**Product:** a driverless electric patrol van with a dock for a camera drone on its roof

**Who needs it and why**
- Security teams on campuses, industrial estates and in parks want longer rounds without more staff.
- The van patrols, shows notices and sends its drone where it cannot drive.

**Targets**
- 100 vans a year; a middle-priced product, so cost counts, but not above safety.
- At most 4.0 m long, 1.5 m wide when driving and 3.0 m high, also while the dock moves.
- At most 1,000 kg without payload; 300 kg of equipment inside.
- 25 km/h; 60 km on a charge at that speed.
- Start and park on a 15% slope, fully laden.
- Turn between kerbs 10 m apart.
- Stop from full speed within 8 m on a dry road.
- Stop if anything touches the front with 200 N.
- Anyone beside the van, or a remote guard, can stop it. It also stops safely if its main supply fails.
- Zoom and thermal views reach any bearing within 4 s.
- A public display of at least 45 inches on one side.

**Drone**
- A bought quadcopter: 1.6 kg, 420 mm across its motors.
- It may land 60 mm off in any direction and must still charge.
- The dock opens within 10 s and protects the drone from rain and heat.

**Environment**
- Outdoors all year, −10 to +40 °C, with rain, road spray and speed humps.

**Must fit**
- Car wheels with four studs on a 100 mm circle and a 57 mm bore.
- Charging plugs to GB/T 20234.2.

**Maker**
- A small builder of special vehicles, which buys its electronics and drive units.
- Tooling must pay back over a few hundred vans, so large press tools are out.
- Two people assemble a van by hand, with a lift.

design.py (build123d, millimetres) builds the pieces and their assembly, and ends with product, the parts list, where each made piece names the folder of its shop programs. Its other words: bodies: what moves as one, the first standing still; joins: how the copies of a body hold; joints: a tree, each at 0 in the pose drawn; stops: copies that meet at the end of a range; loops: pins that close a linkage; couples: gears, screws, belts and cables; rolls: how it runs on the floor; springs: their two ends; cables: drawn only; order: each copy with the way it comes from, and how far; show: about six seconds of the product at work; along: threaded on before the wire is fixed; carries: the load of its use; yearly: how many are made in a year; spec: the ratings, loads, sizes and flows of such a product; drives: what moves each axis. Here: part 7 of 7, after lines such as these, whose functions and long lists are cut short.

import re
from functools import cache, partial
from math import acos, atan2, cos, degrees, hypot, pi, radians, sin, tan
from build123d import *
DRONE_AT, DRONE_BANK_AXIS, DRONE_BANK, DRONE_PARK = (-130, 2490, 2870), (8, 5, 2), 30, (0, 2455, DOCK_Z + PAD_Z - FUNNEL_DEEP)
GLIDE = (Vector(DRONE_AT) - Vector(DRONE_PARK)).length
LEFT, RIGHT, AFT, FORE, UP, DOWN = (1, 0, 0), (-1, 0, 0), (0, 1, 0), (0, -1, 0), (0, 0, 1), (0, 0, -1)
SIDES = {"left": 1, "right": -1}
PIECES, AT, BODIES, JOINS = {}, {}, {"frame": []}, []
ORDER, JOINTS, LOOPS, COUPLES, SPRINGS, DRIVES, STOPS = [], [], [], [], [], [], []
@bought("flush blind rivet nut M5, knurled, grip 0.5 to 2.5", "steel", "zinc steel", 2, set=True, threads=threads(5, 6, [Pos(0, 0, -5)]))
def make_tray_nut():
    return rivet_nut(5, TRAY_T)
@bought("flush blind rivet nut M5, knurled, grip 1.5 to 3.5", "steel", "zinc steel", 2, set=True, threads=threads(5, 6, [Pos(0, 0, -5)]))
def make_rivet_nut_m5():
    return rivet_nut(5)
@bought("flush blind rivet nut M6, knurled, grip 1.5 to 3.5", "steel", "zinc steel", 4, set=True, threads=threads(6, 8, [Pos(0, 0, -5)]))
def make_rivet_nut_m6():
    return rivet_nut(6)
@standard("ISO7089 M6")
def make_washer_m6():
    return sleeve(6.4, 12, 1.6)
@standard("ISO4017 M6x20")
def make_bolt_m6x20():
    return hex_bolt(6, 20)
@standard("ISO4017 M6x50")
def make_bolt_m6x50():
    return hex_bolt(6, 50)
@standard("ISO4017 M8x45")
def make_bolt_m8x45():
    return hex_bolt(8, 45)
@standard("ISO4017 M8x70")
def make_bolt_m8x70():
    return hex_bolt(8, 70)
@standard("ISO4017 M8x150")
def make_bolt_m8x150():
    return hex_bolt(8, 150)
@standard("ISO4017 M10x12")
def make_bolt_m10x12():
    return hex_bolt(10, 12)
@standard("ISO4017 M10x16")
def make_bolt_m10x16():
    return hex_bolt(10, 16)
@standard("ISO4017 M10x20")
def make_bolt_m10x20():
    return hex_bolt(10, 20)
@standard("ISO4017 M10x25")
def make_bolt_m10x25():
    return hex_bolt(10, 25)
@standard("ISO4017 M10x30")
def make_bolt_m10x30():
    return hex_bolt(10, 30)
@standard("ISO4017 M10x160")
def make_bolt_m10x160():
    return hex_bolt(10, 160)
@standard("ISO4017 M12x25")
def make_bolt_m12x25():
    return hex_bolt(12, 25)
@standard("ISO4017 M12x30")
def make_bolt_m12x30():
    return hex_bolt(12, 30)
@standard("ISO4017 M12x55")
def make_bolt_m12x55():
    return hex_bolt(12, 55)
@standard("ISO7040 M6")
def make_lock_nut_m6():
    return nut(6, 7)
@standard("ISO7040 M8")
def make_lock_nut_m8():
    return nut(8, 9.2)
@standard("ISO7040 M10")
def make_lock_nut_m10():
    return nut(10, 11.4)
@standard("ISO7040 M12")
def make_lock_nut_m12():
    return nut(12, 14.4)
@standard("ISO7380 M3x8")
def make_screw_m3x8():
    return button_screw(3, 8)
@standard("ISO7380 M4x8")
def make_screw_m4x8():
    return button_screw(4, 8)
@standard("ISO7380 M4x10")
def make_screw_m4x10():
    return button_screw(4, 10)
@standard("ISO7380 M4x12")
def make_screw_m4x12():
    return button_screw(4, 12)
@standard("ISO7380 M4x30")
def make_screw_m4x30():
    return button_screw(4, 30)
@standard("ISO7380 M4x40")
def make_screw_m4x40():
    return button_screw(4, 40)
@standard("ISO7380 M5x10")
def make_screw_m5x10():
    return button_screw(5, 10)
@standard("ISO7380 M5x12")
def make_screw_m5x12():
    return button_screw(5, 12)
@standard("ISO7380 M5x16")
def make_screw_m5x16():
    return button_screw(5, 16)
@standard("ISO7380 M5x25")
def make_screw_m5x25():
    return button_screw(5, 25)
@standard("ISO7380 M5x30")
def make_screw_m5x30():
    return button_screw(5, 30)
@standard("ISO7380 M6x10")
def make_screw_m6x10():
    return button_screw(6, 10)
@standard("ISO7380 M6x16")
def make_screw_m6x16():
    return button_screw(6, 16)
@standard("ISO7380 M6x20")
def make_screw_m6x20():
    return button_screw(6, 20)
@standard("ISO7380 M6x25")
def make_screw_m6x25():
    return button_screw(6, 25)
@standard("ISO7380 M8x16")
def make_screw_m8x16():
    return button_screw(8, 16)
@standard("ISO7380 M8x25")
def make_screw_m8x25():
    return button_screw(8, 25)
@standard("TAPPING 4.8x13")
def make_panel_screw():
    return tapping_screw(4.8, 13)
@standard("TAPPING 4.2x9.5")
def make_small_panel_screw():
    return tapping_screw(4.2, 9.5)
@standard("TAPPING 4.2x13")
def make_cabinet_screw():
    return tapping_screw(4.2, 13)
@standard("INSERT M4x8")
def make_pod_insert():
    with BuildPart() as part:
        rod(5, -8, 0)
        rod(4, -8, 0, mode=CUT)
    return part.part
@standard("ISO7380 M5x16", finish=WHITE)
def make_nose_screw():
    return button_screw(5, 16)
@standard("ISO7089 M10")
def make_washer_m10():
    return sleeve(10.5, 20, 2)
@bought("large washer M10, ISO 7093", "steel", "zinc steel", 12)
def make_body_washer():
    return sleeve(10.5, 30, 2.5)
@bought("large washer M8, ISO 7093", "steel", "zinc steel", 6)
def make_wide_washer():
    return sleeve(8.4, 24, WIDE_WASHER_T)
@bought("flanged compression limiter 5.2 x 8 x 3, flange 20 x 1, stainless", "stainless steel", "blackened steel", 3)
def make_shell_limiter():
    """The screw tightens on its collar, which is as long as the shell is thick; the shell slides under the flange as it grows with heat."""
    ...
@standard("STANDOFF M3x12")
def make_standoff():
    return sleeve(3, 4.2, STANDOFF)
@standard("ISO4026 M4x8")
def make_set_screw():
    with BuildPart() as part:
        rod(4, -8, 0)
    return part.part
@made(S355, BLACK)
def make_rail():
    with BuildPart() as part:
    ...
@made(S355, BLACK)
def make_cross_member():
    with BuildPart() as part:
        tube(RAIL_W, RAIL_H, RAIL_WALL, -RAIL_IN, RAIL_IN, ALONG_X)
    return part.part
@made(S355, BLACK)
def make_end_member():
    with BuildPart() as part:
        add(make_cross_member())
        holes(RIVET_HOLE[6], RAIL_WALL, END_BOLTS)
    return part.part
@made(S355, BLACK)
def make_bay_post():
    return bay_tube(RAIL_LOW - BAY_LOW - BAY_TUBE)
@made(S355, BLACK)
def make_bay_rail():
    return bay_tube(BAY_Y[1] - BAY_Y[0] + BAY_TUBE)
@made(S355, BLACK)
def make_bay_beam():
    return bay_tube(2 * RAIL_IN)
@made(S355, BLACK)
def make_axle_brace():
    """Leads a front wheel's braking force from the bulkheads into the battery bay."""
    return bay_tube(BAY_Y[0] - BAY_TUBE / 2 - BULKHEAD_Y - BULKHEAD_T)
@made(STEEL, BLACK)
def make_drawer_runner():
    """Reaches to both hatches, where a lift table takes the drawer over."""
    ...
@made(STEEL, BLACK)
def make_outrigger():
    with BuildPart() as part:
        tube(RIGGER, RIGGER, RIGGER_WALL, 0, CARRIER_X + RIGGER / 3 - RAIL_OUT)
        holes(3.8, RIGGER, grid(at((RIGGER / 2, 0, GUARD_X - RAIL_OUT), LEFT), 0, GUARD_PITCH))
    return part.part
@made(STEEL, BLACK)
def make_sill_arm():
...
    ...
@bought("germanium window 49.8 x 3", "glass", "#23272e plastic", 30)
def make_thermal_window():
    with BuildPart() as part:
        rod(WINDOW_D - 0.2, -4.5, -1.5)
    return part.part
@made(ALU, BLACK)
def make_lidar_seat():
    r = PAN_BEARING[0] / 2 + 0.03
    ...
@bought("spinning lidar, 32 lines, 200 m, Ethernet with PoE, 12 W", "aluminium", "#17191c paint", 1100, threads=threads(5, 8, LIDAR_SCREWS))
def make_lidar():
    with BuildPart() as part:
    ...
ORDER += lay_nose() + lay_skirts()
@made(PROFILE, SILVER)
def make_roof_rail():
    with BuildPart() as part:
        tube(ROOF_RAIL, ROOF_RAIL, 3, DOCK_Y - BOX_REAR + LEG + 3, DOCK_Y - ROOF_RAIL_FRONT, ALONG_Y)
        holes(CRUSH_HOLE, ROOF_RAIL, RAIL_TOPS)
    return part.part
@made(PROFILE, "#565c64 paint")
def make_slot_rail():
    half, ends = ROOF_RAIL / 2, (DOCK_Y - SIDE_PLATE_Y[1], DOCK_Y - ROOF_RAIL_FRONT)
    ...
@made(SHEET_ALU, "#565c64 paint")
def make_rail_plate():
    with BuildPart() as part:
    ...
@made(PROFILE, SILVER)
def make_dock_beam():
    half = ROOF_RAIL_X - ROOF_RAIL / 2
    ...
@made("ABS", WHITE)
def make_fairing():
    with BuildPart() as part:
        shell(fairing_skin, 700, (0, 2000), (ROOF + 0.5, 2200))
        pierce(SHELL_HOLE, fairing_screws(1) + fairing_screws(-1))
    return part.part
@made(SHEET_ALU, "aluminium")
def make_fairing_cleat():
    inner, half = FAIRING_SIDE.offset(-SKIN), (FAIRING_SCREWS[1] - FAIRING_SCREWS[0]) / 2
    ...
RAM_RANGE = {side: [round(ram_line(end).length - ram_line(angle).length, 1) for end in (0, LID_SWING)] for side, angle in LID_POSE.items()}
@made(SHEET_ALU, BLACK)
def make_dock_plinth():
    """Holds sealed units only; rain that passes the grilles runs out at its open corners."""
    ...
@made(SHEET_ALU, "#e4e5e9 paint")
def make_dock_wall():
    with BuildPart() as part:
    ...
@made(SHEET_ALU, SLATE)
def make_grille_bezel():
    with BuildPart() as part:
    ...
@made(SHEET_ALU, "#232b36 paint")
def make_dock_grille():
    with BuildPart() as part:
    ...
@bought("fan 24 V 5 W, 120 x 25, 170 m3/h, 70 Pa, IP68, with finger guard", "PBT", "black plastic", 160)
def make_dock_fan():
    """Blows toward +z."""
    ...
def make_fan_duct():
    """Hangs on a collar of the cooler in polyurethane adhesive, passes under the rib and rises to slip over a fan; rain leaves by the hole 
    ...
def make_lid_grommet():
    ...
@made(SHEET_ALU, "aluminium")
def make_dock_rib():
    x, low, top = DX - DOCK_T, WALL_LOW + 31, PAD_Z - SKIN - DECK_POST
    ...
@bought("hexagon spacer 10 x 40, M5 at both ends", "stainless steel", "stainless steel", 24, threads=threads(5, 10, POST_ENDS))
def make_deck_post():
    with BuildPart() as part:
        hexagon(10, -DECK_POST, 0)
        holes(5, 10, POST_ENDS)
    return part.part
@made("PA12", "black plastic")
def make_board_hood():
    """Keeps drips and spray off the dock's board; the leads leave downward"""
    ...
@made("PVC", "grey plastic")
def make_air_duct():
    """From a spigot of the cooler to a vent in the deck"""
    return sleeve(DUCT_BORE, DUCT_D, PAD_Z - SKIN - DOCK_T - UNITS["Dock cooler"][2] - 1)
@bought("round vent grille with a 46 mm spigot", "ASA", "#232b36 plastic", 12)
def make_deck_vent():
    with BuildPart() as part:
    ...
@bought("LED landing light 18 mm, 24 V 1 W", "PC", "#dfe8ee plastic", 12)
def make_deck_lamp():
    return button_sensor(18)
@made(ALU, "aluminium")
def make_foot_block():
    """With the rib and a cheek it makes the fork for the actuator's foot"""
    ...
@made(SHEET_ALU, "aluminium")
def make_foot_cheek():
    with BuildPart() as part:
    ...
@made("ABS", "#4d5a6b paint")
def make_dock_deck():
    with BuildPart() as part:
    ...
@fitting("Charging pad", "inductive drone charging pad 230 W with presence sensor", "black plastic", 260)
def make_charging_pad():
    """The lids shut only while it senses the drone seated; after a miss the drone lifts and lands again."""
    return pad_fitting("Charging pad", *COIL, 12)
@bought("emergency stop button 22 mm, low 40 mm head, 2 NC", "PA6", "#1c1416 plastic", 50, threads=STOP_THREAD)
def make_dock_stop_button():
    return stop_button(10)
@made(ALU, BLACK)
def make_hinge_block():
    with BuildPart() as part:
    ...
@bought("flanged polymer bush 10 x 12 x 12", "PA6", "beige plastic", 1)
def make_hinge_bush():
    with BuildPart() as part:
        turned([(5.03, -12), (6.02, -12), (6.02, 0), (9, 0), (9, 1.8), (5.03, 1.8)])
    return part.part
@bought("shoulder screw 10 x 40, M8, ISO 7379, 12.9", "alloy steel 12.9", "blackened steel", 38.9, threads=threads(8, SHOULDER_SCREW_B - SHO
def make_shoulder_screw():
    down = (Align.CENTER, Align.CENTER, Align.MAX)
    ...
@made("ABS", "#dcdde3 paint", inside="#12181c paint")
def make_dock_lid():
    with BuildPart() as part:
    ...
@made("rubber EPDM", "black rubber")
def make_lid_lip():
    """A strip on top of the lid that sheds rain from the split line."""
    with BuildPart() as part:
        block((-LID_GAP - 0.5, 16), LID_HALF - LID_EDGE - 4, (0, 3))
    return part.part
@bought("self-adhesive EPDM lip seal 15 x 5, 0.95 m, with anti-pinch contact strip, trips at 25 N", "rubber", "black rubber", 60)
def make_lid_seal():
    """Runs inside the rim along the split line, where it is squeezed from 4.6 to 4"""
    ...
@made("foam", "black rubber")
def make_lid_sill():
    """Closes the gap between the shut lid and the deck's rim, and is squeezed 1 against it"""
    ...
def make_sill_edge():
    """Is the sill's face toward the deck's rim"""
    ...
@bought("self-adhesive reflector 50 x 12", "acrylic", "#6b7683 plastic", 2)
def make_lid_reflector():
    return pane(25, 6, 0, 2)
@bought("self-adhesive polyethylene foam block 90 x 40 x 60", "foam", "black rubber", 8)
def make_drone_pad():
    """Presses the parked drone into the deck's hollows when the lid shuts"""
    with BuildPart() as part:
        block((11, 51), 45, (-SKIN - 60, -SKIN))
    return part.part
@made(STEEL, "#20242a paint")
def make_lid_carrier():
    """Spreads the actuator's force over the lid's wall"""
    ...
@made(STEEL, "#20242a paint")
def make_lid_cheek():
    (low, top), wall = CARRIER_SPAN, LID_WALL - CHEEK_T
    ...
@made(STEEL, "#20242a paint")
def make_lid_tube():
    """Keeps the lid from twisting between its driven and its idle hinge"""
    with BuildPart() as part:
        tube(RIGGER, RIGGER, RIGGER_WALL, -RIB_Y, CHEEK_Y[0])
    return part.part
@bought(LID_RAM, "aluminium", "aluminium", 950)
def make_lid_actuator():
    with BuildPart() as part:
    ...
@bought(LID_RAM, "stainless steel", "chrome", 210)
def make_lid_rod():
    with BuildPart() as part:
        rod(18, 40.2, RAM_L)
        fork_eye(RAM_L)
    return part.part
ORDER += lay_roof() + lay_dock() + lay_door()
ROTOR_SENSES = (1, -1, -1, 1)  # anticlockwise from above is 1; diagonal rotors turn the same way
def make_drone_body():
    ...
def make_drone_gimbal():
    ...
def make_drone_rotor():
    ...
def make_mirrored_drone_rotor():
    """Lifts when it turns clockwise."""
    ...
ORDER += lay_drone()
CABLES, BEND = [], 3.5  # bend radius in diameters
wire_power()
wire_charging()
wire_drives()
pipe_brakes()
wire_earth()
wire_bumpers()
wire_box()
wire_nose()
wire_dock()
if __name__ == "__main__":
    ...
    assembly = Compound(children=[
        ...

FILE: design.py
        *[place * make_bumper_spring() for place in AT["Bumper spring"]],  # Bumper spring
        AT["Mirrored beam lens"][0] * make_mirrored_beam_lens(),  # Mirrored beam lens-1
        AT["Dock fuse block"][0] * make_dock_fuse_block(),  # Dock fuse block-1
        *[place * make_fan_duct() for place in AT["Fan duct"]],  # Fan duct
        *[place * make_lid_grommet() for place in AT["Lid grommet"]],  # Lid grommet
        *[place * make_sill_edge() for place in AT["Sill edge"]],  # Sill edge
        AT["Drone body"][0] * make_drone_body(),  # Drone body-1
        AT["Drone gimbal"][0] * make_drone_gimbal(),  # Drone gimbal-1
        *[place * make_drone_rotor() for place in AT["Drone rotor"]],  # Drone rotor
        *[place * make_mirrored_drone_rotor() for place in AT["Mirrored drone rotor"]],  # Mirrored drone rotor
    ])


def spin(stage):
    return {f"rotor {k}": 1440 * stage * sense for k, sense in enumerate(ROTOR_SENSES, 1)}


def steer(rack):
    """Caster and inclination press the steered wheels down, the inner one most; the springs take that up."""
    return {"steering": rack, **{f"front {side} suspension": round((2 * abs(rack) - s * rack) / 270, 2) for side, s in SIDES.items()}}


product = {
    "name": "Driverless patrol van with roof drone dock",
    "yearly": 100,

    "pieces": PIECES,
    "bodies": BODIES,
    "joins": JOINS,
    "joints": JOINTS,
    "stops": STOPS,
    "loops": LOOPS,
    "couples": COUPLES,
    "springs": SPRINGS,
    "drives": DRIVES,
    "rolls": {"along": list(FORE), "wheels": [[f"{axle} {side} wheel", f"Tyre-{2 * i + k + 1}"] for i, axle in enumerate(("front", "rear")) for k, side in enumerate(SIDES)], "driven_by": "rear left wheel"},
    # Rail    source                             feeds (a branch cable has two cores; every minus of 72 V meets on the fuse block's busbar)
    # 72 V    pack, 315 A fuse, 250 A breaker    contactor and traction inverter, 110 A, 220 A for 30 s (50 mm2 each way); with the fuse block 159 A and 269 A, 64 and 108% of the breaker
    # 72 V    fuse block, behind the breaker     converter 44 A (63 A, 10 mm2); charger 40 A (50 A, 10 mm2); mains inverter 5 A (32 A, 6 mm2)
    # 24 V    converter 120 A, backup battery    fuse box (50 mm2 each way), 101 A rated and 112 A at the drives' peaks: steering 21 A (29), service brake 13 A (16), spring brake 2 A,
    #                                            computers with their sensors 18 A, dock 23 A, 12 V stage 16 A, mast board 3 A, cabinet board 3 A, filter fans 2 A
    # 24 V    dock fuse block, 40 A              cooler 8.3 A (15 A); dock charger of 300 W for the pad and landing light, 231 W (15 A); dock board with lids and fans 4.5 A (7.5 A)
    # 12 V    fuse box, 30 A                     lamps, light bar, loudspeaker, radars and sonars, through three junction boxes
    # 230 V   mains inverter, fuse and RCD       display, 2 A; its case is earthed to the tray's stud, and that to the frame's
    # 230 V   charge inlet, 16 A                 charger; the inlet, the charger's case and the cabinet's roof and body are earthed to the frame's stud
    # If the breaker trips or the converter fails, the fuse box sheds dock, video and light bar, and the backup battery carries steering, both brakes,
    # driving computer and road lamps (58 A) to a stop. The fuse box cuts that battery only when the breaker's auxiliary contact is open,
    # its trip alarm is not set, and the van has stood for 5 s on the spring brake.
    # CAN from the driving computer: 1 steering; 2 service brake; 3 traction inverter, on to cabinet board and pack; 4 fuse box, on to the junction boxes with the load bolts, brake relay and mast board.
    # The pack's BMS commands the charger by a CAN and enable lead of its own; the inlet's pilot goes to the charger.
    # Each of the 11 driving cameras has its own GMSL coax, and each of the 3 lidars its own Ethernet cable, to the driving computer.
    # Ethernet switch, five ports: both computers, router (two roof antennas), dock charger (CAN on to the dock board), and through the slip ring
    # the head's switch, which serves the zoom and thermal cameras. Microphone and loudspeaker: a balanced line each to the video computer.
    # Traction motor and resolver: traction inverter. Spring brake (2.3 A): brake relay. Cabinet board: A inverter enable, B contactor coil (0.4 A), cabinet fan.
    # Pan and tilt motors with their absolute encoders: mast board A and B, through the junction box and the slip ring.
    # Lid actuators with Hall sensors and limit switches: dock board A and B. Dock fans: dock board.
    # Plugs at each node board, one size to a pin-out: supply JST VH 3-way (middle way empty), stop loop VH 2-way, CAN XH 5-way (screens in the middle), fans XH 4-way, axes XH 6-way.
    # The dock board's stop loop cuts the lids: its two buttons, each lid's two contact strips, and from the fuse box the van's three stop buttons and the wireless stop.
    "cables": CABLES,
    "order": ORDER,
    "carries": [{"on": ["Floor-1"], "newtons": 3000}],
    "spec": {"grams": 900000, "volts": 72, "mates": [["Front hub-1", "PCD 100"]]},
    "show": [
        {"move": {"flight.turn": -DRONE_BANK, "camera pan": -100, **spin(1)}, "seconds": 0.8},
        {"move": {"flight.slide": -GLIDE, "camera tilt": 60, **spin(2)}, "seconds": 1.2},
        {"move": {"camera pan": 0, "camera tilt": 0, **{f"{side} lid": RAM_RANGE[side][0] for side in SIDES}}, "seconds": 1.2},
        {"move": {"rear left wheel": 300, **steer(45), "camera pan": 90}, "seconds": 1.4},
        {"move": {"rear left wheel": 540, **steer(-30), "camera pan": 0}, "seconds": 1.2},
        {"move": {"service brake": 20, **steer(0), **{f"{side} lid": 0 for side in SIDES}}, "seconds": 1.2},
        {"move": {"flight.slide": 0, "camera pan": 170, "camera tilt": 20, **spin(4)}, "seconds": 1.2},
    ],
}
